Visit note: moulder of bowls and thin-wall containers

The customer runs presses of 300 to 480 t and still empties them by hand. He needs a top-entry take-out robot. It bolts onto the fixed platen, dips into the open mould, takes the parts and sets them down beside the press. The parts leave the mould upright and must be turned 90 degrees. We expect to sell 150 a year.

All positions are from the centre of the platen's bolt pattern, at the platen's top face.

- **Fixing:** four M16, 510 x 124 mm.
- **Set-down:** belt centre 1,450 mm to one side.
- **Height of the tool's middle:** from 650 mm below the platen top to 400 mm above it.
- **Travel along the mould opening:** 650 mm.
- **Gap:** some moulds leave the bare arm only 150 mm.
- **Crane:** nothing may rise above 1,950 mm. With the arm drawn back and no tool fitted, nothing may reach more than 450 mm forward, so that moulds can still be lowered in.
- **Load:** 7 kg for tool and parts, centred up to 150 mm off the tool face.
- **Time:** the mould waits for the robot no more than 2 s.
- **Tools:** two gripper and two vacuum circuits.
- **Supplies:** single-phase 220 V, 2.5 kW, and air at 6 bar. Press signals follow EUROMAP 67.
- **Failure:** if power or air is lost, neither arm nor part may drop.
- **Lifting:** the hall's hoist carries 500 kg.

The hall is warm and dusty, and the robot works in three shifts.

Our trade is small-series press automation. We have no foundry, and can take on at most two dedicated dies for this product. Two fitters build each robot by hand.

---

**What the press asks of the arm**

The moving masses are estimates until weighed: middle stage 19 kg, inner stage and wrist 10 kg, ram and head 60 kg, carriage 21 kg. With 7 kg of load that is about 120 kg with the chains.

I split the 2 s into 0.6 s down, 0.3 s back to the part, 0.3 s forward and 0.6 s up, 1.8 s in all. I set the strokes at 1,650, 750 and 1,200 mm, which leaves room to set parts down in rows beyond the belt's centre.

**Reaching deep under a crane**

1. *The arm telescopes.* A rigid arm must still fill its upper guide block, whose top is at 1,009 mm, when fully down. Raised by the required 1,050 mm it would stand at 2,059 mm, above the 1,950 mm limit. Two stages of 600 mm each solve this, and only the inner one enters the mould.

2. *A belt doubles the travel.* A second motor and reducer would put 4.8 kg on the moving stage. An endless AT5 steel-cord belt, 25 mm wide, is clamped to the head on one run and to the inner stage on the other. It pulls 17 x (9.8 + 15.4) = 430 N, over 13 teeth at each clamp.

3. *The crosswise axis is a sliding ram.* With the head's back 154 mm forward when drawn back, a fixed cross beam would have to reach 154 + 650 = 804 mm forward all the time. The ram draws back over the platen. It is a 130 x 130 x 8 steel tube on two size-20 rails. Fully out, its 96 kg are centred about 740 mm ahead of the blocks' middle: 96 x 9.81 x (0.74 / 0.166 + 0.5) = 4.7 kN, or 2.3 kN on each of the two front blocks, which are rated at 22.3 kN.

**Carrying it 1.6 m beside the press**

4. *The beam is a steel tube,* 170 x 130 x 10. With 1,180 N at 1,340 mm overhang it sags 1,180 x 1,340³ / (3 x 210,000 x 13.8 x 10⁶) = 0.3 mm. The same section in aluminium sags 1 mm and needs a die that the arm needs more. Strips are welded on, and all rail and rack seats are then milled in one setting.

5. *The pedestal is two 90 x 150 tubes with a web.* Sideways it takes 3.08 kN m of weight and 1,458 N x 0.93 m = 1.36 kN m of thrust, 4.4 kN m in all. Forward it takes 96 x 9.81 N x 0.70 m of weight and the same thrust, 2.0 kN m in all. In work the worst M16 sees 4.4 / (2 x 0.53) + 2.0 / (2 x 0.147) = 11 kN.

**Moving fast on one phase**

6. *All three axes use rack and pinion.* A 32 mm ball screw of 32 mm lead would need 2,750 rpm, but whirling limits 1.8 m of it to 15.1 x 27 / 1,800² x 10⁷ = 1,260 rpm. One drive layout serves all axes: servo motor, 5:1 planetary reducer, and a helical pinion that travels 146.7 mm a turn. At 3,000 rpm that is 1.47 m/s, and 2.9 m/s at the tool.

| Axis | Motor | Rated / peak thrust | Needed |
|---|---|---|---|
| Traverse | 750 W | 486 / 1,458 N | peak gives 12 m/s² |
| Crosswise | 750 W | 486 / 1,458 N | 96 x 6.7 = 640 N |
| Vertical | 1 kW | 647 / 1,941 N | (19 + 4 x 17) x 7.7 + 45 = 715 N |

7. *Air carries the arm's weight.* At the rack the loaded arm weighs (19 + 2 x 17) x 9.81 = 520 N, most of the motor's rated thrust. A 40 mm cylinder with a 16 mm rod lifts 1,056 mm² x 0.45 MPa = 475 N and leaves 45 N.

8. *Each end has a stop for a run-away.* On the traverse, 120 x 1.47² / 2 + 1,458 x 0.02 = 159 J meets a 182 J damper. The other axes have 150 J shock absorbers.

**Turning the part**

9. *The wrist flips by rack and gear.* Starting upward, the load asks for 7 x 25.2 x 0.184 = 32 N m. A crank on a 50 mm stroke has only 25 mm of leverage at its ends, which gives 29 N m. A gear of 31.5 mm pitch radius gives 1,158 N x 31.5 mm = 36 N m throughout, and uses 49.5 mm of the stroke.

**When power or air fails**

10. The vertical motor's brake holds 5 x 5 / 0.0233 = 1,070 N, twice the loaded arm. Check valves shut in the air of balancer, wrist and grippers. The five valves stay as they are without current, and the ejectors have vacuum check valves. "Mould area free" is switched by sensors through force-guided relays, without the controller.

**Leads and air**

Three cable chains serve the three axes. The widest has dividers between power, signals and the 12 mm hose. Six air lines run down inside the inner stage, two for the flip and four for the tool. The cabinet hangs behind the beam, with a gasketed door, a fan and filter mats.

**Making 150 a year**

- Pedestal, beam and ram: S235, sawn or laser-cut and welded. Beam and ram are stress relieved before their seats are milled.
- Arm stages: 6063 extrusions, 70 x 45 and 100 x 50. These take the two dies, because screw ports and unequal walls come with the section.
- Carriage, head, drive brackets, wrist body and tool flap: milled 6061. Deep inside corners get cutter radii.
- Covers, cabinet and chain supports: laser-cut sheet, folded where needed, with clinch nuts where the sheet is too thin to tap.
- Pulleys, pins, wrist rack and gear: turned; rack and gear are then toothed.
- Bought: rails, racks, pinions, drives, cylinders, valves, chains, belt and switchgear.

**Assembly and service**

1. Weld the pedestal; dowel and bolt on the beam with its rails and rack.
2. Hang the filled cabinet.
3. On the bench, run the blocks onto the ram's rails and bolt the carriage to them. Lower both onto the traverse blocks.
4. Slide the traverse and crosswise drives into mesh.
5. Bolt on the head, slide the middle stage in from above and mesh its drive; then add the inner stage.
6. Fit balancer, belt set and wrist, each built on the bench.
7. Fit valves, chains and leads, then covers.

The traverse motor lifts out with its plate. A 10 mm index pin locks the raised arm while its drive or balancer is out. Screws on top tension the belt.

**Check against the visit note**

- Fixing: met, four 17.5 mm holes at 510 x 124.
- Set-down: met, 1,625 mm to the side.
- Tool height: met, 740 mm below to 460 mm above.
- Travel along the opening: met, 750 mm.
- Gap: met, the bare arm takes 115 mm.
- Highest point: met, about 1,745 mm at the chain's arch with the arm in its upper run-out.
- Forward reach, drawn back: met, 408 mm at most, while the tool face swings.
- 7 kg at 150 mm: met by calculation. The wrist gives 36 against 32 N m at 5.9 bar, and still 34 N m at the 5.5 bar that the hose leaves at full flow.
- 90 degree turn: met, with 49.5 of 50 mm stroke.
- 2 s: 1.8 s by calculation for the moves alone. Gripping, valves and signals have 0.2 s left; their times must still be added up. How long the slim arm sways at full depth is to be tested.
- Tool circuits: met, two gripper and two vacuum lines.
- 220 V, 2.5 kW: the motor ratings alone add up to 2.5 kW, before drive losses and 60 W at 24 V. The controller must keep the axes from peaking together; the draw is to be metered.
- 6 bar air: met by calculation. The balancer needs 4.5 bar and the wrist 5.2 bar, of the 5.5 bar left at full flow.
- EUROMAP 67: socket and relays provided; to be tested on a press.
- Power lost: met by brake and latching valves; to be tested.
- Air lost: check valves hold the arm, the wrist and parts on vacuum, for a time to be tested. Grippers that air closes would let go as the supply falls, so each of their two circuits has a pilot check under its valve, like the wrist's. Still missed for these grippers: how long the checks hold must be tested before release, and until then the tool needs grippers that close by spring.
- 500 kg hoist: met, 390 kg, with a lifting eye in each end stop.
- Warm, dusty hall, three shifts: not shown. The cabinet's heat and the life of belt, guides and chains must be worked out; the buyer must name the hall's highest temperature.

Trade-offs, and what they leave open:

- A full-speed vertical run-away pulls at least 17 x (143 + 9.8) = 2.6 kN in the belt, so belt and pulley bearings must be replaced afterwards; damaged cords don't show through the polyurethane. Whether belt and clamps survive that pull must be calculated before release.
- The traverse rails are uncovered and rely on wipers and oiling. They need covers unless a wear test in such dust shows otherwise.
- Traverse and ram have no holding brakes.

**What can still fall from the arm**

If the belt breaks, the sole plate catches the inner stage, but only after a fall of up to about 630 mm. A safe hold after a broken belt is missed. Before release, a second, independent belt must be added that holds the stage when one breaks, and a break of either must stop the robot. Still to be worked out are the second belt's room, since the arm cover leaves only 6.5 mm beside the pulley forks; how the two belts share the pull; and how a break is sensed, with a lead and a further input, since the valve board's ten are taken. The model doesn't have these changes yet: it still has a single belt and no stop for a broken one.

design.py (build123d, millimetres) builds the pieces and their assembly, and ends with product, the parts list, where each made piece names the folder of its shop programs. Its other words: bodies: what moves as one, the first standing still; joins: how the copies of a body hold; joints: a tree, each at 0 in the pose drawn; holds_by: the pair that keeps a setting, or hand, or load; stops: copies that meet at the end of a range; loops: pins that close a linkage; couples: gears, screws, belts and cables; cables: drawn only; order: each copy with the way it comes from, and how far; show: about six seconds of the product at work; stands: false if it is held, hung or bolted down; mounted: what a wall, door or bench holds; edge: stands at a table's edge; part_of: the larger machine; yearly: how many are made in a year; spec: the ratings, loads, sizes and flows of such a product; drives: what moves each axis; tools: tool points with their payload; unit: two parts of one bought reducer or screw. Part 1 of 6:

FILE: design.py
"""Top-entry take-out robot for injection moulding presses: traverse, crosswise ram, telescopic arm and flip wrist."""

import math

from build123d import *


UP, DOWN = Vector(0, 0, 1), Vector(0, 0, -1)
RIGHT, LEFT = Vector(1, 0, 0), Vector(-1, 0, 0)
BACK, FRONT = Vector(0, 1, 0), Vector(0, -1, 0)
ON = (Align.CENTER, Align.CENTER, Align.MIN)
UNDER = (Align.CENTER, Align.CENTER, Align.MAX)
CUT = Mode.SUBTRACT

# ---------------------------------------------------------------- sizes

STROKES = {"traverse": (-250, 1400), "crosswise": (0, 750), "vertical": (-20, 580)}  # vertical: of each stage; the tool travels twice this
RUN_OUT, LIMIT_TRIP = {"traverse": 12, "crosswise": 10, "vertical": 10}, 5
TRAVERSE, CROSSWISE, VERTICAL = [(low - RUN_OUT[axis], high + RUN_OUT[axis]) for axis, (low, high) in STROKES.items()]
LIMITS = {axis: (low - LIMIT_TRIP, high + LIMIT_TRIP) for axis, (low, high) in STROKES.items()}
FLIP = (0, 90)

# Metric fasteners
PITCH = {3: 0.5, 4: 0.7, 5: 0.8, 6: 1, 8: 1.25, 10: 1.5, 12: 1.75, 16: 2}
CLEARANCE = {3: 3.4, 4: 4.5, 5: 5.5, 6: 6.6, 8: 9, 10: 11, 12: 13.5, 16: 17.5}
COUNTERBORE = {4: 7.5, 5: 9.5, 6: 11, 8: 15, 10: 18}
CAP_HEAD = {3: 5.5, 4: 7, 5: 8.5, 6: 10, 8: 13, 10: 16, 12: 18, 16: 24}
BUTTON_HEAD = {3: 5.7, 4: 7.6, 5: 9.5, 6: 10.5, 8: 14}
HEX_KEY = {3: 2.5, 4: 3, 5: 4, 6: 5, 8: 6, 10: 8, 12: 10, 16: 14}
NUT = {5: (8, 4.7), 6: (10, 5.2), 8: (13, 6.8), 12: (18, 10.8)}  # across flats, height
THIN_NUT_H, FINE_PITCH = 3, 1.5  # M6 lock nut; pitch of the M16, M20 and M30 fittings
DOWEL_D, DOWEL_L, RACK_DOWEL = 8, 20, (6, 32)
DOWEL_SLOT_ROOM, DOWEL_END_ROOM = (1, 0.02), 2  # the second dowel of a pair sits in a slot: room along and across it, and past the dowel's end
CLINCH_HOLE = 5.4  # M4 self-clinching nut
PORT_D, PORT_PITCH = 9.73, 0.907  # G1/8 air port
WIDE_PORT_D, WIDE_PORT_PITCH = 13.16, 1.337  # G1/4

# Size 20 profile rail and its block
RAIL_W, RAIL_H, RAIL_WAIST, RAIL_PITCH, RAIL_SINK = 20, 17.5, 14.6, 60, 8.5
GUIDE_H, GUIDE_W, GUIDE_GAP, RAIL_SHOULDER = 30, 44, 4.6, 3.5
GUIDES = {"Guide block": (77.5, 50.5, (36, 32)), "Long guide block": (98, 72, (50, 32))}  # length, length of the steel body, holes
TRAVERSE_RAIL_L, RAM_RAIL_L, ARM_RAIL_L = 2160, 1070, 886

# Ground helical rack and pinion, the same on all three axes
MODULE, PINION_TEETH, RACK_PITCH, GROUND_BACKLASH = 2, 22, 20 / 3, 0.01
HELIX = math.acos(math.pi * MODULE / RACK_PITCH)  # 19 degrees 31 minutes; the rack is right-handed
PINION_R = PINION_TEETH * RACK_PITCH / (2 * math.pi)
PINION_W, PINION_HUB_D, PINION_HUB_L = 22, 40, 14
RACK_L, RACK_W, RACK_BACK = {"Long rack": 1800, "Short rack": 880}, 24, 22
RACK_SINK, RACK_HOLE_PITCH, RACK_HOLE_H, RACK_PIN_END = 7, 125, 8, 32

# Stops for a run-away at full speed, with the drive still pushing
DAMPER_D, DAMPER_H, DAMPER_STUD = 47, 41, 9
SHOCK_D, SHOCK_L, SHOCK_STROKE, SHOCK_BUTTON = 20, 88, 15, (12, 8)
LUG, LUG_BOLTS, LUG_SINK = (30, 52, 20), 28, 12

# 80 mm planetary reducer and servo motor, along z from the reducer's output face
RATIO, MOTOR_TORQUE = 5, {"Servo motor": 2.39, "Brake motor": 3.18}  # N m: 750 W, and 1 kW on the vertical axis
REDUCER_D, REDUCER_L, REDUCER_PILOT, REDUCER_BOLTS = 80, 94, 60, 70
SHAFT_D, SHAFT_L, KEY_W, KEY_L, KEY_TOP, KEYWAY_TOP = 20, 43, 6, 32, 12.5, 12.8  # DIN 6885 key
DRIVE_RISE = 47  # output face above the rack's seat
PINION_WAY = 54  # the pinion passes through its mount
MOTOR_W, MOTOR_L, BRAKE_MOTOR_L, MOTOR_PILOT, MOTOR_BOLTS, MOTOR_SHAFT = 80, 100, 170, 70, 90, 19
MOTOR_PLUGS, MOTOR_PLUG_Y = (40, 12), 56  # power and encoder plugs, from the motor's rear end
BRACKET_T, BRACKET_W, BRACKET_RISE, BRACKET_R, BRACKET_TOE, BRACKET_BOLTS = 16, 136, 88, 43, 16, 116

# Pedestal
PEDESTAL_X, PLATE_T, FOOT_L, TOP_L = -10, 18, 550, 570
FOOT_HOLES = (510, 124)  # M16 pattern of the press's fixed platen
BOND_HOLES = (194, 124)  # M12, for the earth strap to the press
COLUMN_W, COLUMN_D, COLUMN_H, COLUMN_WALL, COLUMN_R, COLUMN_GAP = 90, 150, 624, 10, 15, 254  # all tubes are hot-finished to EN 10210, with corners of 1.5 walls
COLUMN_VENTS = [(side * (COLUMN_GAP + COLUMN_W) / 2, y) for side in (-1, 1) for y in (-45, 45)]
WEB_T, WEB_HOLE, WEB_HOLE_Z = 12, 80, 310
ACCESSORY_HOLES = [(y, z) for y in (-22, 34) for z in (152, 215)] + [(10, 537), (25, 523), (56, 537), (56, 523)]

# Traverse beam
BEAM_END, BEAM_L, BEAM_W, BEAM_H, BEAM_R = 1993, 2350, 170, 130, 15
BEAM_WALL, BEAM_DOWELS = 10, 500
BEAM_X, BEAM_Z = BEAM_END - BEAM_L / 2, 2 * PLATE_T + COLUMN_H
BEAM_TOP, STRIP_STOCK, STRIP_T = BEAM_Z + BEAM_H, 10, 4  # seating strips, welded on and then milled in one setting
STRIP_Y = {"Front seat strip": (-70, -40), "Rear seat strip": (10, 70)}
SEAT_Z = BEAM_TOP + STRIP_T
TRAVERSE_GAUGE, TRAVERSE_RAIL_END, TRAVERSE_RACK_END, TRAVERSE_RACK_Y = 120, 1916, 1899, 15
SHEET, TAB_W, TAB_L, TAB_SCREW, TAB_SINK, BEAM_TABS, RAM_TABS = 2, 16, 28, 18, 6, 108, 40
STOP_Y, STOP_T, STOP_EYE, STOP_ACCESS = -14, 15, (29, 24), 16
STOP_SHAPE = [(10, 0), (57, 0), (57, 22, 4), (40, 47, 4), (0, 47, 1), (0, 35, 1), (10, 33, 2)]
SENSOR_W, SENSOR_L, SENSOR_HOLES, SENSOR_HOLE_Z, SENSOR_GAP = 18, 36, 11, 28, 3
DOG, ZONE_CAM_L, ZONE_CAM_T = (30, 20, 40), 700, 4
DOG_Z = BEAM_TOP + 10 - DOG[2]
TRAY_X, TRAY_L, TRAY_W, TRAY_H, TRAY_Z, TRAY_TAPER = 880, 1092, 110, 23, 607, 70
STRAP_X, STRAP_W, STRAP_T, STRAP_Y, STRAP_FOOT = (990, 1853), 20, 6, 66, 56

# Cabinet
CABINET_X, CABINET_Y, CABINET_Z, CABINET_L, CABINET_D, DOOR_D = 315, 120, 365, 600, 241, 22
CABINET_H, LIP, GASKET_W, GASKET_INSET = 350, 22, 12, 6
HANGER_SPAN, HANGER_W, HANGER_T, HANGER_HOLES, HANGER_Z, HANGER_STEP = 306, 110, 6, 75, (578, 765), 700
HANGER_CHAMFER = 8
PANEL_L, PANEL_H, PANEL_T, PANEL_RISE = 540, 290, 4, 14
FAN_AT, FAN_W, FAN_T, FAN_BORE, FAN_HOLES, GRILLE_W, GRILLE_T = (82, 150), 92, 25, 88, 82.5, 106, 8
BUTTON_AT, SOCKET_AT, SOCKET_CUT, SOCKET_HOLES = (102, 73), (180, 70), (34, 42), (24, 58)
HOOD_HOLES = (62, 50)  # round the socket, for a larger plug's hood
GLANDS = {"traverse power": (44, 238, 16), "traverse encoder": (74, 238, 16), "crosswise power": (104, 238, 16), "mains": (134, 238, 20), "vertical power": (44, 272, 20),
          "crosswise encoder": (74, 272, 16), "signal": (104, 272, 20), "vertical encoder": (134, 272, 16), "sensors": (44, 306, 16)}  # y, z, thread
GLAND_SIZES = {16: (19, 23, 8, 10), 20: (25, 27, 9, 13)}  # across flats, height, thread's length, bore
RING_NUTS = {16: (22, 5), 20: (26, 6), 30: (36, 8)}  # across flats, height
ISOLATOR_AT = (170, 260)
GROMMET_AT = [(275, 26), (275, 136)]
HINGE_Z, HINGE_H, HINGE_LEAF, HINGE_T = (48, 302), 48, 17, 6
LOCK_AT, LOCK_GRIP, DRIVE_D, PLUG_H = (-255, 305), DOOR_D + SHEET, 140, 12
RELAY_BOARD, VALVE_BOARD, BOARD_T, BOARD_EDGE, SPACER_H = (140, 84), (140, 92), 1.6, 4.5, 8
RELAY_PLUGS = {"brake": (-52, 35), "ejector": (-28, 35), "mould close": (-4, 35), "mould free": (18, 35), "safe 24 V": (37, 35), "24 V": (53, 35),
               "fan": (-52, -35), "controller": (-14, -34), "arm": (18, -35), "carriage": (40, -35)}
INPUTS = ["arm up", "arm down", "flip 1", "flip 2", "switch 1", "switch 2", "switch 3", "switch 4", "tool"]
VALVE_PLUGS = {"cabinet": (61, 0), "valves": (-61, 0), **{name: (20 * (k % 5) - 40, 39 - 78 * (k // 5)) for k, name in enumerate(INPUTS)}}

# Carriage
CARRIAGE_X, CARRIAGE_Y, CARRIAGE_T = (38, 455), (-85, 160), 15
CARRIAGE_Z = SEAT_Z + GUIDE_H
DECK_Z = CARRIAGE_Z + CARRIAGE_T
TRAVERSE_BLOCK_X, RAM_BLOCK_Y, TRAVERSE_DRIVE_X = (95, 322), (-46, 120), 397
CROSS_DRIVE_Y, BUMPER, BUMPER_BOLTS, OIL_WAY = 58, (56, 80, 25), (40, 56), 11
MOTOR_PLATE, MOTOR_PLATE_BOLTS, MOTOR_POCKET, MOTOR_WINDOW = (85.9, 116, 8), (60, 96), (86, 126, 9), (70, 78, 9)
POCKET_DEPTH = DECK_Z + MOTOR_PLATE[2] - SEAT_Z - DRIVE_RISE
JUNCTION, JUNCTION_AT, JUNCTION_HOLES = (50, 30, 20), (428, 262), 60
DECK_X, DECK_Y, DECK_T, DECK_DROP, DECK_SLOT = (298, 474), (114, 298), 3, 48, (110, 26)
TROUGH_X, TROUGH_Y, TROUGH_H = 386, (330, 520), 30
KEEL_Y, KEEL_H = (185, 400), 22  # a flange that stiffens the deck where the trough leaves it
SHOE_X, SHOE_WALL_X, SHOE_H, SHOE_HOLE = (432, 590), 492, 32, 17
UPRIGHT_AT, UPRIGHT_W, UPRIGHT_H, UPRIGHT_T, UPRIGHT_REACH = (324, -30), 20, 66, 4, 41
LIMIT_UPRIGHT_Y, LIMIT_UPRIGHT_H = (-60, 145), 88  # on the ram's far side, where the rack must pass well below the sensors

# Ram
ARM_X, RAM_W, RAM_R, RAM_Y, RAM_L, RAM_GAUGE = 215, 130, 12, -140, 1085, 84
RAM_WALL, FLANGE_T, CROSS_RACK_END = 8, 14, 890
SEAT_CUT, RACK_SEAT_CUT = 3, 2  # milled after the flange is welded on; what stays between the rails is their shoulder
RAM_SEAT_Z = DECK_Z + GUIDE_H
RAM_Z = RAM_SEAT_Z - SEAT_CUT + RAM_W / 2
RAM_TOP, RAM_RIGHT, RAM_LEFT = RAM_Z + RAM_W / 2, ARM_X + RAM_W / 2, ARM_X - RAM_W / 2
RAM_HOLE_D, RAM_HOLE_Z, RAM_HOLES = 62, 0, (122, 212, 302, 392, 485, 685, 845, 935)
RAM_PEEP = (745, -18, 18)
RACK_SEAT_Z = [DECK_Z + BRACKET_RISE - PINION_R - RAM_Z + z for z in (-RACK_BACK, MODULE + 1)]
HOOD_Y, HOOD_L, HOOD_SKIRT, HOOD_FRONT, HOOD_PEAK, HOOD_REAR, HOOD_R = -14, 682, 25, 105, (158, 192), 78, 60
HOOD_FOOT, HOOD_SCREWS_Y, HOOD_SCREW_Z, HOOD_WINDOW, HOOD_WINDOW_R = 24, (27, 341, 657), -17, (104, 15, 89), 10
VALVE_Y = (-40, -20, 0, 20, 40)  # flip, two grippers, two ejectors
VALVE_PORTS = [(x, VALVE_Y[k]) for x, k in ((-9, 0), (9, 0), (-9, 1), (-9, 2), (9, 4), (9, 3), (-9, 4), (-9, 3))]
RELEASE_PORT = -10  # pilot port of the ejector's release valve
STAR_AT, STAR_HUB, STAR_RAY = (152, 68), 20, (16, 42, 7)
SHELF_Y, SHELF_L, SHELF_LEG, SHELF_W, SHELF_Z, SHELF_DROP, SHELF_H = 408, 162, 79, 104, 1045, 104, 34
SHELF_EYE, SHELF_EYE_Z, SHELF_HOLES = 36, 964, (50, 30)
GAUGE_PLATE_AT, GAUGE_PLATE_W, GAUGE_KNEE, GAUGE_TILT, SWITCH_W = (322, -64), 68, 54, 20, 30

# Head
HEAD_X, HEAD_Z, HEAD_T, HEAD_EAR = (149, 333), (763, 1070), 20, (100, 988)
HEAD_SEAT, HEAD_SEAT_W, PINION_RELIEF = 4, 46, 44  # a channel for the blocks, whose right side is their shoulder
HEAD_BACK = RAM_Y - FLANGE_T
HEAD_FRONT = HEAD_BACK - HEAD_T
HEAD_BLOCK_Z, LIFT_DRIVE_Z = (812, 970), 912
LIFT_BRACKET_W, LIFT_BOLTS, HEAD_BOLTS = 114, 96, [(-26, -46), (26, -46), (-46, 49), (46, 49)]
BALANCE_AT, BALANCE_D, BALANCE_BORE, BALANCE_L, BALANCE_ROD, BALANCE_NOSE = (305, -132), 42, 40, 765, 16, 30
MOUNT_X, MOUNT_Z, MOUNT_D, MOUNT_T, MOUNT_LEG, MOUNT_HOLE = 279, 800, 43, 16, 6, 30.5
PLUNGER_AT, PLUNGER_L, PLUNGER_PIN, PLUNGER_TRAVEL = (191, 1040), 44, 10, 10
HEAD_COVER, HEAD_COVER_Y, HEAD_COVER_T = (68, 316), -180, 4

# Telescopic arm
SOLE_Z, SOLE_T = 717, 6  # top and thickness of the tongue that the balancer lifts
SEAT_T, POST_T, POST_D, POST_LEG = 10, 20, 50, (32, 50)
MIDDLE_W, MIDDLE_D, MIDDLE_Z, MIDDLE_L, MIDDLE_WALLS, MIDDLE_PORTS = 70, 45, SOLE_Z + SEAT_T, 888, (7, 8, 8), (28, 24)
MIDDLE_BACK = HEAD_FRONT + HEAD_SEAT - GUIDE_H
MIDDLE_Y, MIDDLE_FRONT = MIDDLE_BACK - MIDDLE_D / 2, MIDDLE_BACK - MIDDLE_D
LIFT_RACK_END, LIFT_DRIVE_Y = 730, MIDDLE_FRONT + RACK_BACK + PINION_R
SLIDER, SLIDER_Z, SLIDER_BLOCKS, SLIDER_DOWELS, SLIDER_SHOULDER = (60, 235, 8), 1450, 155, 215, 4
INNER_W, INNER_D, INNER_Z, INNER_L, INNER_WALLS, INNER_PORTS, INNER_CAP_T = 100, 50, 607, 1015, (6, 4, 8), (82, 32), 3
INNER_BACK = MIDDLE_FRONT - GUIDE_H - SLIDER[2]
INNER_Y = INNER_BACK - INNER_D / 2
INNER_GROOVES, TUBE_SLOT = (20, 28), (48, 16)
TUBE_SLOTS = [(128, 1), (128, -1), (470, -1)]  # height and side
SCREW_PORT, PORT_BOSS = 5, 7
COVER_X, COVER_Y, COVER_L, COVER_T = (273, 337), (-276, -198), 965, 1.5
CHEVRON_W, CHEVRON_H, CHEVRON_Z = 30, 18, (32, 61, 90)
CROWN_Z = SOLE_Z + COVER_L - SEAT_T
BELT_X, BELT_Y, BELT_W, BELT_PITCH, BELT_CENTRES = 301, -236, 25, 5, 855  # AT5 belt
BELT_TIP, BELT_LAND, BELT_BACK, BELT_WRAP = 22, 23.2, 24.7, 15  # radii on the pulley, and teeth in half a turn
PULLEY_W, PULLEY_FLANGE, PULLEY_RIM, PIN_D, PULLEY_BEARING = 32, 54, 2.5, 12, (28, 8)  # 6001 bearings
SLEEVE = (12.2, 16)  # between the inner rings
FORK_W, FORK_GAP, FORK_D, FORK_RISE, FORK_BASE, FORK_TIP, FORK_BOLTS = 56, 34, 30, 42, 11, 14, 44
LOW_PULLEY_Z = MIDDLE_Z + FORK_RISE
CLAMP, CLAMP_HOLES = (48, 65, 8), (36, 50)
BELT_TOOTH = [(-0.36, BELT_LAND), (-0.25, BELT_TIP), (0.25, BELT_TIP), (0.36, BELT_LAND)]  # pitches along the belt, radius
HEAD_CLAMP_Z, INNER_CLAMP_Z = LOW_PULLEY_Z + 28.5 * BELT_PITCH, LOW_PULLEY_Z + 144.5 * BELT_PITCH
ANCHOR_W, ANCHOR_H, ANGLE_LEGS, ANGLE_T = 73, 80, (60, 60), 6
LIFT_SHOCK_AT, LIFT_LUG_Y = (265, -198.5), -210
ANCHOR_D = HEAD_FRONT - BELT_Y - BELT_BACK
POST_Z = HEAD_CLAMP_Z + SHOCK_L + VERTICAL[1]  # the post's step is the down stop
FLAG, FLAG_HOLES = (25, 5, 60), 12  # steel target of the lower limit sensor, behind the crown plate
FLAG_Z = CROWN_Z + SEAT_T - FLAG[2]

# Wrist
WRIST_PLATE, FITTING_X, FITTING_Y = (150, 72, 12), 64, (-27, -9, 9, 27)
FLIPPER_W, FLIPPER_L, FLIPPER_BORE, FLIPPER_ROD, FLIPPER_BOLTS = 65.5, 95, 50, 16, 46.5  # ISO 21287 cylinder 50 x 50; the flip takes its whole stroke, into both cushions
FLIPPER_PORTS = [(0, FLIPPER_L - 8.2), (0, 8.2)]
WRIST_Z = INNER_Z - WRIST_PLATE[2] - FLIPPER_L
WRIST_MODULE, WRIST_TEETH, WRIST_GEAR_W, WRIST_FLAT, FLAP_BOLTS, BACKLASH = 1.5, 42, 22, 12, (11, 30), 0.1
WRIST_R = WRIST_MODULE * WRIST_TEETH / 2
WRIST_RACK_D, WRIST_RACK_LINE, WRIST_RACK_SPAN, WRIST_RACK_GAPS, WRIST_STUD = 25, 4.5, (-57, 21), (-12, 3), 14
PIVOT_AHEAD, PIVOT_DROP = WRIST_R + WRIST_RACK_LINE, 72  # room for the gear and its rack
PIVOT = Vector(ARM_X, INNER_Y - PIVOT_AHEAD, WRIST_Z - PIVOT_DROP)
KNUCKLE_W, KNUCKLE_R, KNUCKLE_BACK, KNUCKLE_FLANGE, KNUCKLE_SLOT, KNUCKLE_CORNER = 39, 18, 62, 10, (23, 40, 37), 6.5
KNUCKLE_STEP, KNUCKLE_BROW = (36, -3), 14
WRIST_BEARING, WRIST_RIM = (24, 6), (26.5, 1.5)  # flanged 6901 bearings
FLAP_W, FLAP_T, FLAP_GAP, FLAP_TOP, FLAP_HEEL, FLAP_FOOT, FLAP_TOE = 56, 10, 24, 54, 64, 6, 13
FLAP_SLOTS, FLAP_SLOT_SPAN, FLAP_SLOT_W = [(23, 18), (-5, 22), (-38, 26)], 38, 7  # tooling is held by M6 screws
FLIP_STOP_ARMS, STOP_PAD, STOP_SHANK, FLAP_BOSS, CLIP_GROOVE = (45, 55), (10, 6), 16, 44, 1.15
FLAP_RIB, RIB_R = 16, 9  # from the pin to the rib that meets the lower stop, and its blend into the foot
WRIST_PIN_ENDS = (16, 3, 4)  # head across and high, tail
PIN_PLAY, RACK_PLAY = 0.01, 0.06  # off the shafts
PRESS, DOWEL_PRESS, LEAD_IN = 0.01, 0.03, 0.4  # interference of the captive bearings and of the dowels; chamfer at the seats' mouths
EDGE_BREAK = 0.3  # at 45 degrees, on the cut edges that a hand meets

# Cable chains, 25 high inside
LINK_H, LINK_WALL, LINK_BAR, LINK_PIN, LINK_BEND, END_L, END_SCREW = 35, 9.5, 5, 10, 38, 40, 28
WIDE_LINK, MEDIUM_LINK, NARROW_LINK = (45, 96, (-5.5, 23)), (45, 76, (-12, 12)), (42, 57, ())  # pitch, width, dividers between power, signals and air
CHAIN_NAMES = {WIDE_LINK: "Wide chain", MEDIUM_LINK: "Medium chain", NARROW_LINK: "Narrow chain"}
TRAVERSE_CHAIN_Y, CROSS_CHAIN_X, LIFT_CHAIN_X = 162, 340, 131.5
GUARD_X, GUARD_Y, GUARD_Z, GUARD_FLANGE = 88, -340, (985, 1256), 40
GUARD_SLOTS, TIE_MOUNT_AT, TIE_MOUNT_HOLES = [(44, 255), (44, 228), (44, 201), (36, 83), (36, 64), (36, 45)], (35, 115), 26

# ---------------------------------------------------------------- where every copy sits

WHERE, BODIES, SCREW_SIZE, CLINCHED = {}, {"base": []}, {}, {}


def frame(at, z=UP, x=None):
    return Plane(origin=at, z_dir=z, x_dir=x).location


def grid(a, b):
    return [(i * a / 2, j * b / 2) for i in (-1, 1) for j in (-1, 1)]


def pair(span):
    return (-span / 2, span / 2)


def bolt_square(circle):
    return grid(circle / math.sqrt(2), circle / math.sqrt(2))


def kind(copy):
    return copy.rpartition("-")[0]


def place(body, piece, *locations):
    """Sets copies of a piece on a body, and gives their names."""
    first = sum(kind(name) == piece for name in WHERE) + 1
    names = [f"{piece}-{first + k}" for k in range(len(locations))]
    WHERE.update(zip(names, locations))
    BODIES.setdefault(body, []).extend(names)
    return names


def spots(way, points, on=None):
    """Frames at points, with z along way; given in the coordinates of the copies named in on, if any."""
    return [base * frame(p, way) for base in ([WHERE[name] for name in on] if on else [Location()]) for p in points]


def screws(body, style, d, length, way, points, on=None):
    """Screws whose heads bear at the points and look along way."""
    piece = f"{style} screw M{d}x{length}"
    SCREW_SIZE[piece] = (style, d, length)
    return place(body, piece, *spots(way, points, on))


def clinch(sheet, names, grip):
    """Clinch nuts in a sheet for these M4 screws; grip runs from the heads to the sheet's far face."""
    body = next(body for body, members in BODIES.items() if sheet in members)
    CLINCHED.setdefault(sheet, []).extend(place(body, "Clinch nut", *spots(DOWN, [(0, 0, -grip)], names)))


def point(copy, *local):
    return (WHERE[copy] * Pos(*local)).position


def heading(copy, way=UP):
    return point(copy, *way) - point(copy, 0, 0, 0)


def rail_holes(length):
    count = int((length - 14) // RAIL_PITCH) + 1
    return [(k - (count - 1) / 2) * RAIL_PITCH for k in range(count)]


def rail_screws(body, rails, length, screw=16):
    return screws(body, "Cap", 5, screw, UP, [(x, 0, RAIL_H - RAIL_SINK) for x in rail_holes(length)], rails)


def block_screws(body, blocks, length):
    return screws(body, "Cap", 5, length, UP, [(x, y, GUIDE_H + length - 5) for x, y in grid(*GUIDES[kind(blocks[0])][2])], blocks)


def rack_holes(length, z):
    return [((k + 0.5) * RACK_HOLE_PITCH, RACK_HOLE_H - RACK_BACK, z) for k in range(length // RACK_HOLE_PITCH)]


def rack_pins(length, z):
    return [(x, RACK_HOLE_H - RACK_BACK, z) for x in (RACK_PIN_END, length - RACK_PIN_END)]


def rack_screws(body, rack, screw):
    return screws(body, "Cap", 6, screw, UP, rack_holes(RACK_L[kind(rack[0])], RACK_W - RACK_SINK), rack)


def dowels(body, points, on=None):
    """Dowels along z, half on each side of these points."""
    return place(body, "Dowel", *spots(UP, [(x, y, z - DOWEL_L / 2) for x, y, z in points], on))


def lug_fixings(body, lugs):
    return screws(body, "Cap", 8, 20, UP, [(0, y, LUG[2] - LUG_SINK) for y in pair(LUG_BOLTS)], lugs), dowels(body, [(0, 0, 0)], lugs)


def sensor_screws(body, sensors, style="Cap"):
    return screws(body, style, 3, 25, BACK, [(x, SENSOR_W, SENSOR_HOLE_Z) for x in pair(SENSOR_HOLES)], sensors)


def board_holes(size):
    return grid(size[0] - 2 * BOARD_EDGE, size[1] - 2 * BOARD_EDGE)


class Drive:
    """Servo motor, planetary reducer and pinion, in mesh with a rack at a distance along it."""

    def __init__(self, axis, body, rack, along, motor, plugs, sense=1):
        self.axis, self.body, self.rack, self.sense = axis, body, rack, sense
        self.thrust = round(MOTOR_TORQUE[motor] * RATIO * 0.95 / (PINION_R / 1000))  # N at the rack, rated
        at = WHERE[rack] * Pos(along, PINION_R, DRIVE_RISE)
        mesh = along + (DRIVE_RISE - SHAFT_L) * math.tan(HELIX)
        turned = at * Rot(0, 0, math.degrees((round(mesh / RACK_PITCH) * RACK_PITCH - mesh) / PINION_R) + 90)
        self.reducer = place(body, "Reducer", at * Rot(0, 0, plugs))
        self.motor = place(body, motor, at * Pos(0, 0, REDUCER_L) * Rot(0, 0, plugs))
        self.rotor = place(f"{axis} rotor", f"{motor} rotor", at * Pos(0, 0, REDUCER_L))
        self.sun = place(f"{axis} rotor", "Reducer sun", at)
        self.output = place(f"{axis} pinion", "Reducer output", turned)
        self.key = place(f"{axis} pinion", "Shaft key", turned * frame((KEY_TOP - KEY_W, 0, 2 + KEY_L / 2 - SHAFT_L), RIGHT, UP))
        self.pinion = place(f"{axis} pinion", "Pinion", turned * Pos(0, 0, -SHAFT_L))
        self.grub = screws(f"{axis} pinion", "Set", 6, 6, RIGHT, [(KEY_TOP + 6, 0, PINION_W + PINION_HUB_L / 2)], self.pinion)
        self.motor_screws = screws(body, "Cap", 5, 16, UP, [(x, y, 8) for x, y in bolt_square(MOTOR_BOLTS)], self.motor)
        self.face_screws = screws(body, "Cap", 6, 16, DOWN, [(x, y, -8) for x, y in bolt_square(REDUCER_BOLTS)], self.reducer)


class Chain:
    """A cable chain. It leaves its foot along u, bends toward v through turn degrees, and ends at its head."""

    def __init__(self, name, size, count, foot, head, u, v, bodies, turn=180):
        self.name, self.count, self.turn, self.u, self.v, self.ends = name, count, turn, u, v, bodies
        self.pitch, self.width = size[:2]
        self.start, self.end = Vector(foot), Vector(head)
        piece = CHAIN_NAMES[size]
        self.angles = self.lie(Vector())
        self.pins = self.run(self.angles)
        self.bodies = [f"{name} link {k + 1}" for k in range(count)]
        self.links = [place(body, f"{piece} link", self.seat(p, a))[0] for body, p, a in zip(self.bodies, self.pins, self.angles)]
        self.foot = place(bodies[0], f"{piece} foot", self.seat(self.start, 0))
        self.head = place(bodies[1], f"{piece} head", self.seat(self.end, 180))

    def way(self, angle):
        return self.u * math.cos(math.radians(angle)) + self.v * math.sin(math.radians(angle))

    def seat(self, at, angle):
        return frame(at, self.way(angle + 90), self.way(angle))

    def run(self, angles):
        pins = [self.start]
        for angle in angles:
            pins.append(pins[-1] + self.way(angle) * self.pitch)
        return pins

    def lie(self, shift):
        """Each link's angle when the head has moved by shift: a straight run, an even bend, a straight run."""
        reach = (self.end + shift - self.start) / self.pitch
        along, across = reach.dot(self.u), reach.dot(self.v)
        middle, bend = (self.count - 1 + along) / 2, math.degrees(2 / across)
        for _ in range(60):
            angles = [min(max(self.turn / 2 + bend * (k - middle), 0), self.turn) for k in range(self.count)]
            middle += (along - sum(math.cos(math.radians(a)) for a in angles)) / 2
            bend *= sum(math.sin(math.radians(a)) for a in angles) / across
        return angles

    @staticmethod
    def bends(angles):
        return [b - a for a, b in zip([0, *angles], angles)]

    def pose(self, shift):
        return {body: round(now - drawn, 4) for body, now, drawn in zip(self.bodies, self.bends(self.lie(shift)), self.bends(self.angles))}

    def joints(self):
        return [{"name": body, "type": "hinge", "on": parent, "moves": body, "at": pin, "axis": self.u.cross(self.v), "range": [-bent - 0.01, LINK_BEND - bent], "limp": True}
                for body, parent, pin, bent in zip(self.bodies, [self.ends[0], *self.bodies], self.pins, self.bends(self.angles))]

    def loop(self):
        return {"between": [self.bodies[-1], self.ends[1]], "at": self.end, "axis": self.u.cross(self.v)}

    def end_screws(self, end, side):
        """Two screws through the foot (end 0) or the head (end 1), from inside the bend (side 1) or outside it (-1)."""
        holes = [((2 * end - 1) * END_SCREW, y, side * LINK_H / 2) for y in pair(self.width - LINK_WALL)]
        return screws(self.ends[end], "Cap", 4, 40, UP * side, holes, (self.foot, self.head)[end])


# Pedestal and traverse beam
foot_plate = place("base", "Foot plate", Pos(PEDESTAL_X, 0, 0))
columns = place("base", "Column", *[Pos(PEDESTAL_X, 0, PLATE_T) * Rot(0, 0, turn) * Pos((COLUMN_GAP + COLUMN_W) / 2, 0, 0) for turn in (0, 180)])
web = place("base", "Pedestal web", frame((PEDESTAL_X, WEB_T / 2, PLATE_T), FRONT, RIGHT))
top_plate = place("base", "Top plate", Pos(PEDESTAL_X, 0, BEAM_Z - PLATE_T))
bond_screw = screws("base", "Cap", 12, 16, UP, [(*grid(*BOND_HOLES)[0], PLATE_T)], foot_plate)
beam = place("base", "Traverse beam", Pos(BEAM_X, 0, BEAM_Z + BEAM_H / 2))
beam_screws = screws("base", "Cap", 12, 30, DOWN, [(x, y, 0) for x in (-262, -90, 0, 90, 262) for y in pair(128)], top_plate)
beam_dowels = dowels("base", [(x, 0, PLATE_T) for x in pair(BEAM_DOWELS)], top_plate)
front_strip, rear_strip = [place("base", name, Pos(TRAVERSE_RAIL_END - TRAVERSE_RAIL_L / 2, 0, BEAM_TOP)) for name in STRIP_Y]
traverse_rails = place("base", "Traverse rail", *[Pos(TRAVERSE_RAIL_END - TRAVERSE_RAIL_L / 2, y, SEAT_Z) for y in pair(TRAVERSE_GAUGE)])
traverse_rail_screws = rail_screws("base", traverse_rails, TRAVERSE_RAIL_L, 20)
traverse_rack = place("base", "Long rack", frame((TRAVERSE_RACK_END, TRAVERSE_RACK_Y, SEAT_Z), UP, LEFT))
traverse_rack_screws = rack_screws("base", traverse_rack, 30)
end_stops = place("base", "End stop", frame((CARRIAGE_X[0] - DAMPER_H + TRAVERSE[0], STOP_Y, BEAM_TOP), UP, LEFT), Pos(CARRIAGE_X[1] + DAMPER_H + TRAVERSE[1], STOP_Y, BEAM_TOP))
end_stop_screws = screws("base", "Cap", 8, 20, DOWN, [(x, 0, -BEAM_WALL) for x in (18, 46)], end_stops)
beam_caps = place("base", "Beam end plate", *[WHERE[beam[0]] * Rot(0, 0, turn) * Pos(BEAM_L / 2, 0, 0) for turn in (0, 180)])
beam_cap_screws = [screws("base", "Cap", 4, 10, UP, [(-TAB_SCREW, y, BEAM_H / 2 - TAB_SINK) for y in pair(BEAM_TABS)], beam_caps),
                   screws("base", "Button", 4, 16, DOWN, [(-TAB_SCREW, y, -BEAM_H / 2) for y in pair(BEAM_TABS)], beam_caps)]
for k, cap in enumerate(beam_caps):
    for names, sunk in zip(beam_cap_screws, (TAB_SINK, 0)):
        clinch(cap, names[2 * k:2 * k + 2], BEAM_WALL + SHEET - sunk)
beam_dog = place("base", "Sensor dog", Pos(CARRIAGE_X[0] - SENSOR_W / 2 + LIMITS["traverse"][0] - DOG[0] / 2, BEAM_W / 2, DOG_Z))
dog_holes = [(x, DOG[1] - 6, 10) for x in pair(16)]
dog_screws = screws("base", "Cap", 5, 25, BACK, dog_holes, beam_dog)
zone_cam = place("base", "Zone cam", Pos(CARRIAGE_X[1] + SENSOR_W / 2 + LIMITS["traverse"][1] - ZONE_CAM_L / 2, BEAM_W / 2, DOG_Z + DOG[2]) * Rot(0, 180, 0))
zone_cam_screws = screws("base", "Button", 5, 12, BACK, [(x, ZONE_CAM_T, 30) for x in (-320, 0, 320)], zone_cam)
straps = place("base", "Tray bracket", *[Pos(x, STRAP_Y, BEAM_Z) for x in STRAP_X])
strap_screws = screws("base", "Cap", 6, 16, DOWN, [(0, y, -STRAP_T) for y in (-46, -28)], straps)
tray = place("base", "Chain tray", Pos(TRAY_X, TRAVERSE_CHAIN_Y, TRAY_Z))
tray_studs = place("base", "Tray stud", *spots(DOWN, [(x - TRAY_X, y, SHEET) for x in STRAP_X for y in pair(70)], tray))  # flush under the chain
tray_nuts = place("base", "Nut M5", *spots(UP, [(0, 0, SHEET + STRAP_T)], tray_studs))

# Cabinet
shell = place("base", "Cabinet shell", Pos(CABINET_X, CABINET_Y, CABINET_Z))
cabinet = WHERE[shell[0]]
gland_end = place("base", "Cabinet gland end", cabinet * frame((CABINET_L / 2 - SHEET, 0, 0), RIGHT, BACK))
vent_end = place("base", "Cabinet vent end", cabinet * frame((-CABINET_L / 2, 0, 0), RIGHT, BACK))
end_face = WHERE[gland_end[0]] * Pos(0, 0, SHEET)
vent_face = WHERE[vent_end[0]] * Rot(180, 0, 0)
jambs = place("base", "Cabinet jamb", *[cabinet * frame((x, CABINET_D, CABINET_H / 2), FRONT, RIGHT) for x in pair(CABINET_L - LIP - SHEET)])
hangers = place("base", "Cabinet hanger", *[Pos(CABINET_X + x, CABINET_Y, HANGER_Z[0]) for x in pair(HANGER_SPAN)])
hanger_holes = [(x, z) for x in pair(HANGER_HOLES) for z in (15, 34)]
shell_screws = screws("base", "Button", 8, 16, FRONT, [(x, -HANGER_T, z) for x, z in hanger_holes], hangers)
shell_nuts = place("base", "Nut M8", *spots(BACK, [(x, SHEET, z) for x, z in hanger_holes], hangers))
hanger_screws = screws("base", "Button", 8, 16, BACK, [(x, BEAM_W / 2 + HANGER_T - CABINET_Y, 168) for x in pair(HANGER_HOLES)], hangers)
panel = place("base", "Mounting panel", cabinet * frame((0, PANEL_RISE + PANEL_T, CABINET_H / 2), BACK, LEFT))
on_panel = WHERE[panel[0]]
panel_holes = grid(PANEL_L - 20, PANEL_H - 20)
standoffs = place("base", "Panel standoff", *spots(UP, [(x, y, -PANEL_RISE - PANEL_T) for x, y in panel_holes], panel))
panel_screws = screws("base", "Button", 5, 10, UP, [(x, y, 0) for x, y in panel_holes], panel)
servo_drives = place("base", "Servo drive", *[on_panel * Pos(x, -45) for x in (-205, -135, -65)])
controller = place("base", "Motion controller", on_panel * Pos(30, -45))
resistor = place("base", "Braking resistor", on_panel * Pos(115, -45))
supply = place("base", "Power supply", on_panel * Pos(200, -45))
unit_screws = screws("base", "Cap", 4, 8, UP, [(0, y, 2) for y in pair(172)], servo_drives + controller + resistor + supply)
mains_filter = place("base", "Mains filter", on_panel * Pos(-185, 100))
filter_screws = screws("base", "Cap", 4, 8, UP, [(x, 0, 2) for x in pair(92)], mains_filter)
relay_board = place("base", "Relay board", on_panel * Pos(-59, 97, SPACER_H))
relay_spacers = place("base", "Board spacer", *spots(UP, [(x, y, -SPACER_H) for x, y in board_holes(RELAY_BOARD)], relay_board))
relay_board_screws = screws("base", "Cap", 3, 16, UP, [(x, y, BOARD_T) for x, y in board_holes(RELAY_BOARD)], relay_board)
din_rail = place("base", "DIN rail", on_panel * Pos(130, 100))
din_screws = screws("base", "Button", 4, 6, UP, [(x, 0, 1) for x in pair(210)], din_rail)
safety_relay, contactor, breaker, terminals = [place("base", name, WHERE[din_rail[0]] * Pos(x, 0, 7.5)) for name, x in (("Safety relay", -84), ("Contactor", -37), ("Circuit breaker", 6), ("Terminal block", 63))]
fan = place("base", "Fan", end_face * Pos(*FAN_AT, -SHEET - FAN_T))
grilles = place("base", "Filter grille", end_face * Pos(*FAN_AT), WHERE[vent_end[0]] * Pos(*FAN_AT) * Rot(0, 180, 0))
fan_screws = screws("base", "Cap", 4, 30, DOWN, [(x, y, -SHEET - FAN_T + 2) for x, y in grid(FAN_HOLES, FAN_HOLES)], grilles[:1])
grille_screws = screws("base", "Button", 4, 6, DOWN, [(x, y, -SHEET) for x, y in grid(FAN_HOLES, FAN_HOLES)], grilles[1:])
stop_button = place("base", "Stop button", end_face * Pos(*BUTTON_AT))
stop_contacts = place("base", "Stop button contacts", end_face * Pos(*BUTTON_AT, -SHEET))
socket = place("base", "Pendant socket", end_face * Pos(*SOCKET_AT))
press_socket = place("base", "Press socket", vent_face * Pos(SOCKET_AT[0], -SOCKET_AT[1]))
socket_screws, press_socket_screws = [screws("base", "Cap", 4, 8, UP, [(x, y, 3) for x, y in grid(*SOCKET_HOLES)], name) for name in (socket, press_socket)]
isolator, isolator_contacts = [place("base", name, vent_face * Pos(ISOLATOR_AT[0], -ISOLATOR_AT[1], z)) for name, z in (("Main switch", 0), ("Main switch contacts", -SHEET))]
glands = {name: place("base", f"Cable gland M{d}", end_face * Pos(y, z))[0] for name, (y, z, d) in GLANDS.items()}
gland_nuts = [place("base", f"Cable gland nut M{d}", end_face * Pos(y, z, -SHEET))[0] for y, z, d in GLANDS.values()]
grommets = place("base", "Cone grommet", *spots(DOWN, [(x, y, 0) for x, y in GROMMET_AT], shell))
door = place("door", "Cabinet door", cabinet * Pos(0, CABINET_D + DOOR_D, CABINET_H / 2))
gasket = place("door", "Door gasket", WHERE[door[0]] * frame((0, -SHEET, 0), FRONT, RIGHT))
hinge_pins = [cabinet * Pos(CABINET_L / 2 + HINGE_T, CABINET_D, z) for z in HINGE_Z]
fixed_leaves, door_leaves = place("base", "Hinge frame leaf", *hinge_pins), place("door", "Hinge door leaf", *hinge_pins)
fixed_leaf_screws = screws("base", "Button", 4, 8, RIGHT, [(-3, -11, z) for z in pair(30)], fixed_leaves)
door_leaf_screws = screws("door", "Button", 4, 8, RIGHT, [(-3, 11, z) for z in pair(30)], door_leaves)
clinch(gland_end[0], socket_screws + fixed_leaf_screws, 3 + SHEET)
clinch(vent_end[0], press_socket_screws, 3 + SHEET)
clinch(door[0], door_leaf_screws, 3 + SHEET)
lock_at = cabinet * frame((LOCK_AT[0], CABINET_D + DOOR_D, LOCK_AT[1]), BACK, UP)
lock, lock_nut = place("door", "Lock housing", lock_at), place("door", "Lock nut", lock_at * Pos(0, 0, -SHEET))
lock_plug, lock_cam = place("lock cam", "Lock plug", lock_at), place("lock cam", "Lock cam", lock_at * Pos(0, 0, -LOCK_GRIP))
lock_screw = screws("lock cam", "Button", 4, 8, DOWN, [(0, 0, -3)], lock_cam)

# Earth points, each on a spot left bare of paint: panel, beam, inside and outside of the cabinet, door
panel_lug, beam_lug = place("base", "Earth lug", on_panel * Pos(-250, 60) * Rot(0, 0, 90)), place("base", "Earth lug", frame((CABINET_X, BEAM_W / 2, 755), BACK, DOWN))
panel_earth, beam_earth = [screws("base", "Button", 5, 10, UP, [(0, 0, 1)], lug) for lug in (panel_lug, beam_lug)]
panel_earth_nut = place("base", "Nut M5", *spots(DOWN, [(0, 0, -PANEL_T)], panel_lug))
stud_seats = [("base", cabinet * frame((-245, 130, CABINET_H), DOWN, FRONT)), ("base", cabinet * frame((0, 30, CABINET_H - SHEET), UP, FRONT)), ("door", WHERE[door[0]] * frame((245, 0, 110), FRONT, DOWN))]
earth_studs, stud_lugs, stud_nuts = [[place(body, piece, at * Pos(0, 0, z))[0] for body, at in stud_seats] for piece, z in (("Earth stud", 0), ("Earth lug", SHEET), ("Nut M5", SHEET + 1))]

# Air inlet, behind the pedestal
air_unit = place("base", "Filter regulator", Pos(PEDESTAL_X - 30, WEB_T / 2, 520))
air_unit_screws = screws("base", "Cap", 5, 8, BACK, [(x, 2, 40) for x in pair(48)], air_unit)

# Carriage
carriage = place("carriage", "Carriage plate", Pos(sum(CARRIAGE_X) / 2, sum(CARRIAGE_Y) / 2, CARRIAGE_Z))
traverse_blocks = place("carriage", "Long guide block", *[frame((x, y, SEAT_Z), UP, way) for x, way in zip(TRAVERSE_BLOCK_X, (LEFT, RIGHT)) for y in pair(TRAVERSE_GAUGE)])
traverse_block_screws = block_screws("carriage", traverse_blocks, 12)
ram_blocks = place("carriage", "Guide block", *[frame((ARM_X + x, y, RAM_SEAT_Z), DOWN, way) for x in pair(RAM_GAUGE) for y, way in zip(RAM_BLOCK_Y, (FRONT, BACK))])
ram_block_screws = block_screws("carriage", ram_blocks, 12)
traverse_drive = Drive("traverse", "carriage", traverse_rack[0], TRAVERSE_RACK_END - TRAVERSE_DRIVE_X, "Servo motor", 180)
datum_dowels = [dowels("carriage", [(ARM_X + (RAM_GAUGE + GUIDE_W + DOWEL_D) / 2, y, DECK_Z) for y in RAM_BLOCK_Y]),  # the blocks of each master rail are pushed against these
                dowels("carriage", [(x, (TRAVERSE_GAUGE + GUIDE_W + DOWEL_D) / 2, CARRIAGE_Z) for x in TRAVERSE_BLOCK_X])]
motor_plate = place("carriage", "Motor plate", Pos(point(traverse_drive.reducer[0], 0, 0, 0)))  # it slides in its pocket to set the mesh, and lifts out with the whole drive
motor_plate_screws = screws("carriage", "Cap", 6, 16, UP, [(x, y, 0) for x, y in grid(*MOTOR_PLATE_BOLTS)], motor_plate)
dampers = place("carriage", "Profile damper", *[frame((x, STOP_Y, CARRIAGE_Z + CARRIAGE_T / 2), way) for x, way in zip(CARRIAGE_X, (LEFT, RIGHT))])
bumper = place("carriage", "Buffer block", Pos(ARM_X, sum(RAM_BLOCK_Y) / 2, DECK_Z))
bumper_screws = screws("carriage", "Cap", 6, 30, UP, [(x, y, BUMPER[2] - 7) for x, y in grid(*BUMPER_BOLTS)], bumper)
bumper_dowels = dowels("carriage", [(x, 0, 0) for x in pair(BUMPER_BOLTS[0])], bumper)
ram_shocks, ram_shock_rods = [[place("carriage", piece, *spots(way, [(0, 0, BUMPER[2] / 2)], bumper))[0] for way in (FRONT, BACK)]
                              for piece in ("Shock absorber", "Shock absorber rod")]  # screwed in until they lock each other, back to back
# The right sensor is over the zone cam while the arm is outside the press. At either limit it is off, and the left one is on.
traverse_sensors = place("carriage", "Proximity sensor", *[frame((x, 96, DOG_Z + DOG[2] + SENSOR_GAP), UP, way) for x, way in zip(CARRIAGE_X, (BACK, FRONT))])
traverse_sensor_screws = sensor_screws("carriage", traverse_sensors)
# The ram has a limit sensor and a dog for each end. It homes on the rear limit; the near sensor's fine mark is the first hole's edge after that.
UPRIGHT_HEIGHTS = {"Sensor upright": UPRIGHT_H, "Limit upright": LIMIT_UPRIGHT_H}
home_upright = place("carriage", "Sensor upright", Pos(*UPRIGHT_AT, DECK_Z))
limit_uprights = place("carriage", "Limit upright", *[frame((RAM_LEFT - DOG[1] - SENSOR_GAP - UPRIGHT_REACH, y, DECK_Z), UP, LEFT) for y in LIMIT_UPRIGHT_Y])
uprights = home_upright + limit_uprights
upright_screws = screws("carriage", "Button", 4, 10, UP, [(18, y, UPRIGHT_T) for y in pair(9)], uprights)
ram_sensors = place("carriage", "Proximity sensor", *[WHERE[name] * frame((-UPRIGHT_REACH, 0, UPRIGHT_HEIGHTS[kind(name)]), RIGHT, BACK) for name in uprights])
ram_sensor_screws = sensor_screws("carriage", ram_sensors)
oiler = place("carriage", "Oil distributor", frame((CARRIAGE_X[1], 32, CARRIAGE_Z + CARRIAGE_T / 2), RIGHT, BACK))
oiler_screws = screws("carriage", "Cap", 3, 25, UP, [(x, 0, 18) for x in pair(20)], oiler)
oil_elbows = place("carriage", "Oil elbow", *[frame((CARRIAGE_X[1], y, CARRIAGE_Z + CARRIAGE_T / 2), RIGHT, UP) for y in pair(TRAVERSE_GAUGE)])
deck = place("carriage", "Chain deck", Pos(DECK_X[0], DECK_Y[0], DECK_Z))
deck_screws = screws("carriage", "Button", 6, 12, UP, [(x, y, DECK_Z + DECK_T) for x in (322, 412) for y in (124, 148)])
shoe = place("carriage", "Chain shoe", Pos(SHOE_X[0], TRAVERSE_CHAIN_Y, DECK_Z + DECK_T))
shoe_screws = screws("carriage", "Button", 4, 8, UP, [(29, -43, SHEET), (29, 44, SHEET), (8, 44, SHEET)], shoe)
junction = place("carriage", "Junction box", Pos(*JUNCTION_AT, DECK_Z + DECK_T))
junction_screws = screws("carriage", "Button", 4, 8, UP, [(x, 0, SHEET) for x in pair(JUNCTION_HOLES)], junction)
traverse_chain = Chain("traverse chain", WIDE_LINK, 30, (1090, TRAVERSE_CHAIN_Y, TRAY_Z + SHEET + LINK_H / 2),
                       (SHOE_X[1] + 10, TRAVERSE_CHAIN_Y, DECK_Z + DECK_T + SHEET + LINK_H / 2), RIGHT, UP, ("base", "carriage"), turn=174.5)
traverse_chain_screws = [traverse_chain.end_screws(0, 1), traverse_chain.end_screws(1, -1)]
clinch(tray[0], traverse_chain_screws[0], LINK_H + SHEET)
clinch(shoe[0], traverse_chain_screws[1], LINK_H + SHEET)
clinch(deck[0], shoe_screws + junction_screws, SHEET + DECK_T)

# Ram
ram = place("ram", "Ram tube", Pos(ARM_X, RAM_Y, RAM_Z))
ram_flange = place("ram", "Ram flange", frame((ARM_X, RAM_Y, RAM_Z), FRONT, RIGHT))
ram_rails = place("ram", "Ram rail", *[frame((ARM_X + x, RAM_Y + RAM_L - RAM_RAIL_L / 2, RAM_SEAT_Z), DOWN, BACK) for x in pair(RAM_GAUGE)])
ram_rail_screws = rail_screws("ram", ram_rails, RAM_RAIL_L)
ram_rack = place("ram", "Short rack", frame((RAM_LEFT + RACK_SEAT_CUT, CROSS_RACK_END, DECK_Z + BRACKET_RISE - PINION_R), LEFT, FRONT))
ram_rack_screws = rack_screws("ram", ram_rack, 25)
cross_drive = Drive("crosswise", "carriage", ram_rack[0], CROSS_RACK_END - CROSS_DRIVE_Y, "Servo motor", 90)
cross_bracket = place("carriage", "Drive bracket", frame(point(cross_drive.reducer[0], 0, 0, 0), LEFT, FRONT))
bracket_holes = [(x, BRACKET_TOE - BRACKET_RISE, -BRACKET_T / 2) for x in pair(BRACKET_BOLTS)]
cross_bracket_screws = screws("carriage", "Cap", 8, 30, BACK, bracket_holes, cross_bracket)

lugs = place("ram", "Stop lug", *[frame((ARM_X, point(name, 0, 0, SHOCK_L + LUG[1] / 2).Y + travel, RAM_Z - RAM_W / 2), DOWN, RIGHT) for name, travel in zip(ram_shocks, CROSSWISE)])
lug_screws, lug_dowels = lug_fixings("ram", lugs)
ram_dogs = place("ram", "Sensor dog", *[frame((RAM_LEFT, y + limit + half, DECK_Z + LIMIT_UPRIGHT_H - DOG[2] / 2), UP, BACK) for y, limit, half in zip(LIMIT_UPRIGHT_Y, LIMITS["crosswise"], pair(DOG[0]))])
ram_dog_screws = screws("ram", "Cap", 5, 25, BACK, dog_holes, ram_dogs)
ram_cap = place("ram", "Ram end plate", Pos(ARM_X, RAM_Y + RAM_L, RAM_Z) * Rot(0, 0, 90))
ram_cap_screws = screws("ram", "Button", 4, 16, UP, [(-TAB_SCREW, y, RAM_W / 2) for y in pair(RAM_TABS)], ram_cap)
clinch(ram_cap[0], ram_cap_screws, RAM_WALL + SHEET)
hood_side = place("ram", "Hood side", frame((RAM_RIGHT, HOOD_Y, RAM_TOP), RIGHT, BACK))
hood_far_side = place("ram", "Hood far side", frame((RAM_LEFT - SHEET, HOOD_Y, RAM_TOP), RIGHT, BACK))
hood_screws = [screws("ram", "Button", 4, 8, way, [(ARM_X + way.X * (RAM_W / 2 + SHEET), HOOD_Y + y, RAM_TOP + HOOD_SCREW_Z) for y in HOOD_SCREWS_Y]) for way in (RIGHT, LEFT)]
roof = place("ram", "Hood roof", Pos(ARM_X, HOOD_Y, RAM_TOP))
roof_screws = screws("ram", "Button", 4, 8, UP, [(x, y, SHEET) for x in pair(96) for y in (8 - HOOD_FOOT, HOOD_L + HOOD_FOOT - 8)], roof)
hood_grommet = place("ram", "Window grommet", WHERE[roof[0]] * frame((0, SHEET, sum(HOOD_WINDOW[1:]) / 2), FRONT, RIGHT))
shelf = place("ram", "Chain shelf", Pos(RAM_RIGHT, SHELF_Y, SHELF_Z))
shelf_screws = screws("ram", "Button", 5, 10, RIGHT, [(DECK_T, SHELF_LEG / 2 + y, SHELF_EYE_Z - SHELF_Z + z) for y, z in grid(*SHELF_HOLES)], shelf)
cross_chain = Chain("crosswise chain", MEDIUM_LINK, 20, (CROSS_CHAIN_X, 309, DECK_Z + DECK_T + LINK_H / 2), (CROSS_CHAIN_X, SHELF_Y + SHELF_L + 10, SHELF_Z + LINK_H / 2), BACK, UP, ("carriage", "ram"))
cross_chain_screws = [cross_chain.end_screws(0, 1), cross_chain.end_screws(1, -1)]
clinch(deck[0], cross_chain_screws[0], LINK_H + DECK_T)
clinch(shelf[0], cross_chain_screws[1], LINK_H + DECK_T)
valves = place("ram", "Valve bank", Pos(ARM_X + 10, 150, RAM_TOP))
valve_screws = screws("ram", "Cap", 4, 30, UP, [(x, y, 24) for x, y in grid(30, 122)], valves)
ejectors = place("ram", "Vacuum ejector", *[Pos(ARM_X + 15, y, RAM_TOP) for y in (260, 295)])
ejector_screws = screws("ram", "Button", 4, 10, UP, [(x, 0, 4) for x in pair(74)], ejectors)
valve_board = place("ram", "Valve board", Pos(ARM_X + 5, 385, RAM_TOP + SPACER_H) * Rot(0, 0, 90))
valve_spacers = place("ram", "Board spacer", *spots(UP, [(x, y, -SPACER_H) for x, y in board_holes(VALVE_BOARD)], valve_board))
valve_board_screws = screws("ram", "Cap", 3, 16, UP, [(x, y, BOARD_T) for x, y in board_holes(VALVE_BOARD)], valve_board)
gauge_plate = place("ram", "Switch bracket", Pos(*GAUGE_PLATE_AT, RAM_TOP))
switch_rows = [Pos(0, 0, 27), Pos(0, 0, GAUGE_KNEE) * Rot(0, GAUGE_TILT, 0) * Pos(0, 0, 24)]
switches = place("ram", "Pressure switch", *[WHERE[gauge_plate[0]] * row * frame((0, y, 0), RIGHT, BACK) for row in switch_rows for y in pair(SWITCH_W + 4)])
displays = place("ram", "Pressure switch display", *[WHERE[name] * Pos(0, 2, SWITCH_W - 1) for name in switches])
switch_screws = screws("ram", "Cap", 3, 8, DOWN, [(x, 0, -DECK_T) for x in pair(20)], switches)
gauge_plate_screws = screws("ram", "Button", 5, 8, UP, [(-66, y, DECK_T) for y in (-22, 12)], gauge_plate)

# Head
head = place("ram", "Head plate", frame((ARM_X, HEAD_BACK, HEAD_Z[0]), FRONT, RIGHT))
head_screws = screws("ram", "Cap", 10, 20, UP, [(x, y, FLANGE_T + 6) for x, y in HEAD_BOLTS], ram_flange)
head_dowels = dowels("ram", [(-44, 18, FLANGE_T), (44, 18, FLANGE_T)], ram_flange)
head_blocks = place("ram", "Guide block", *[frame((ARM_X, MIDDLE_BACK, z), BACK, way) for z, way in zip(HEAD_BLOCK_Z, (DOWN, UP))])
head_block_screws = block_screws("ram", head_blocks, 16)
anchor = place("ram", "Belt anchor", frame((BELT_X, HEAD_FRONT, HEAD_CLAMP_Z), FRONT, RIGHT))
anchor_screws = screws("ram", "Cap", 8, 25, DOWN, [(x, y, 9 - HEAD_T) for x, y in ((-14, -28), (-14, 28), (12, 0))], anchor)
anchor_dowel = dowels("ram", [(-14, 0, 0)], anchor)
lift_shocks, lift_shock_rods = [place("ram", piece, *[frame((*LIFT_SHOCK_AT, HEAD_CLAMP_Z), way) for way in (DOWN, UP)]) for piece in ("Shock absorber", "Shock absorber rod")]
mount = place("ram", "Cylinder mount", Pos(*BALANCE_AT, MOUNT_Z))
mount_screws = screws("ram", "Cap", 6, 20, FRONT, [(x, HEAD_BACK - 10, MOUNT_Z - MOUNT_T / 2) for x in (286, 325)])
# The stop lug tells that the arm is up and clear of the mould, the flag that it is at its lower limit.
lift_marks = [(ARM_X + (MIDDLE_W + LUG[2]) / 2, HEAD_CLAMP_Z - SHOCK_L + VERTICAL[0] - LIMIT_TRIP), (BELT_X, FLAG_Z - LIMITS["vertical"][1])]
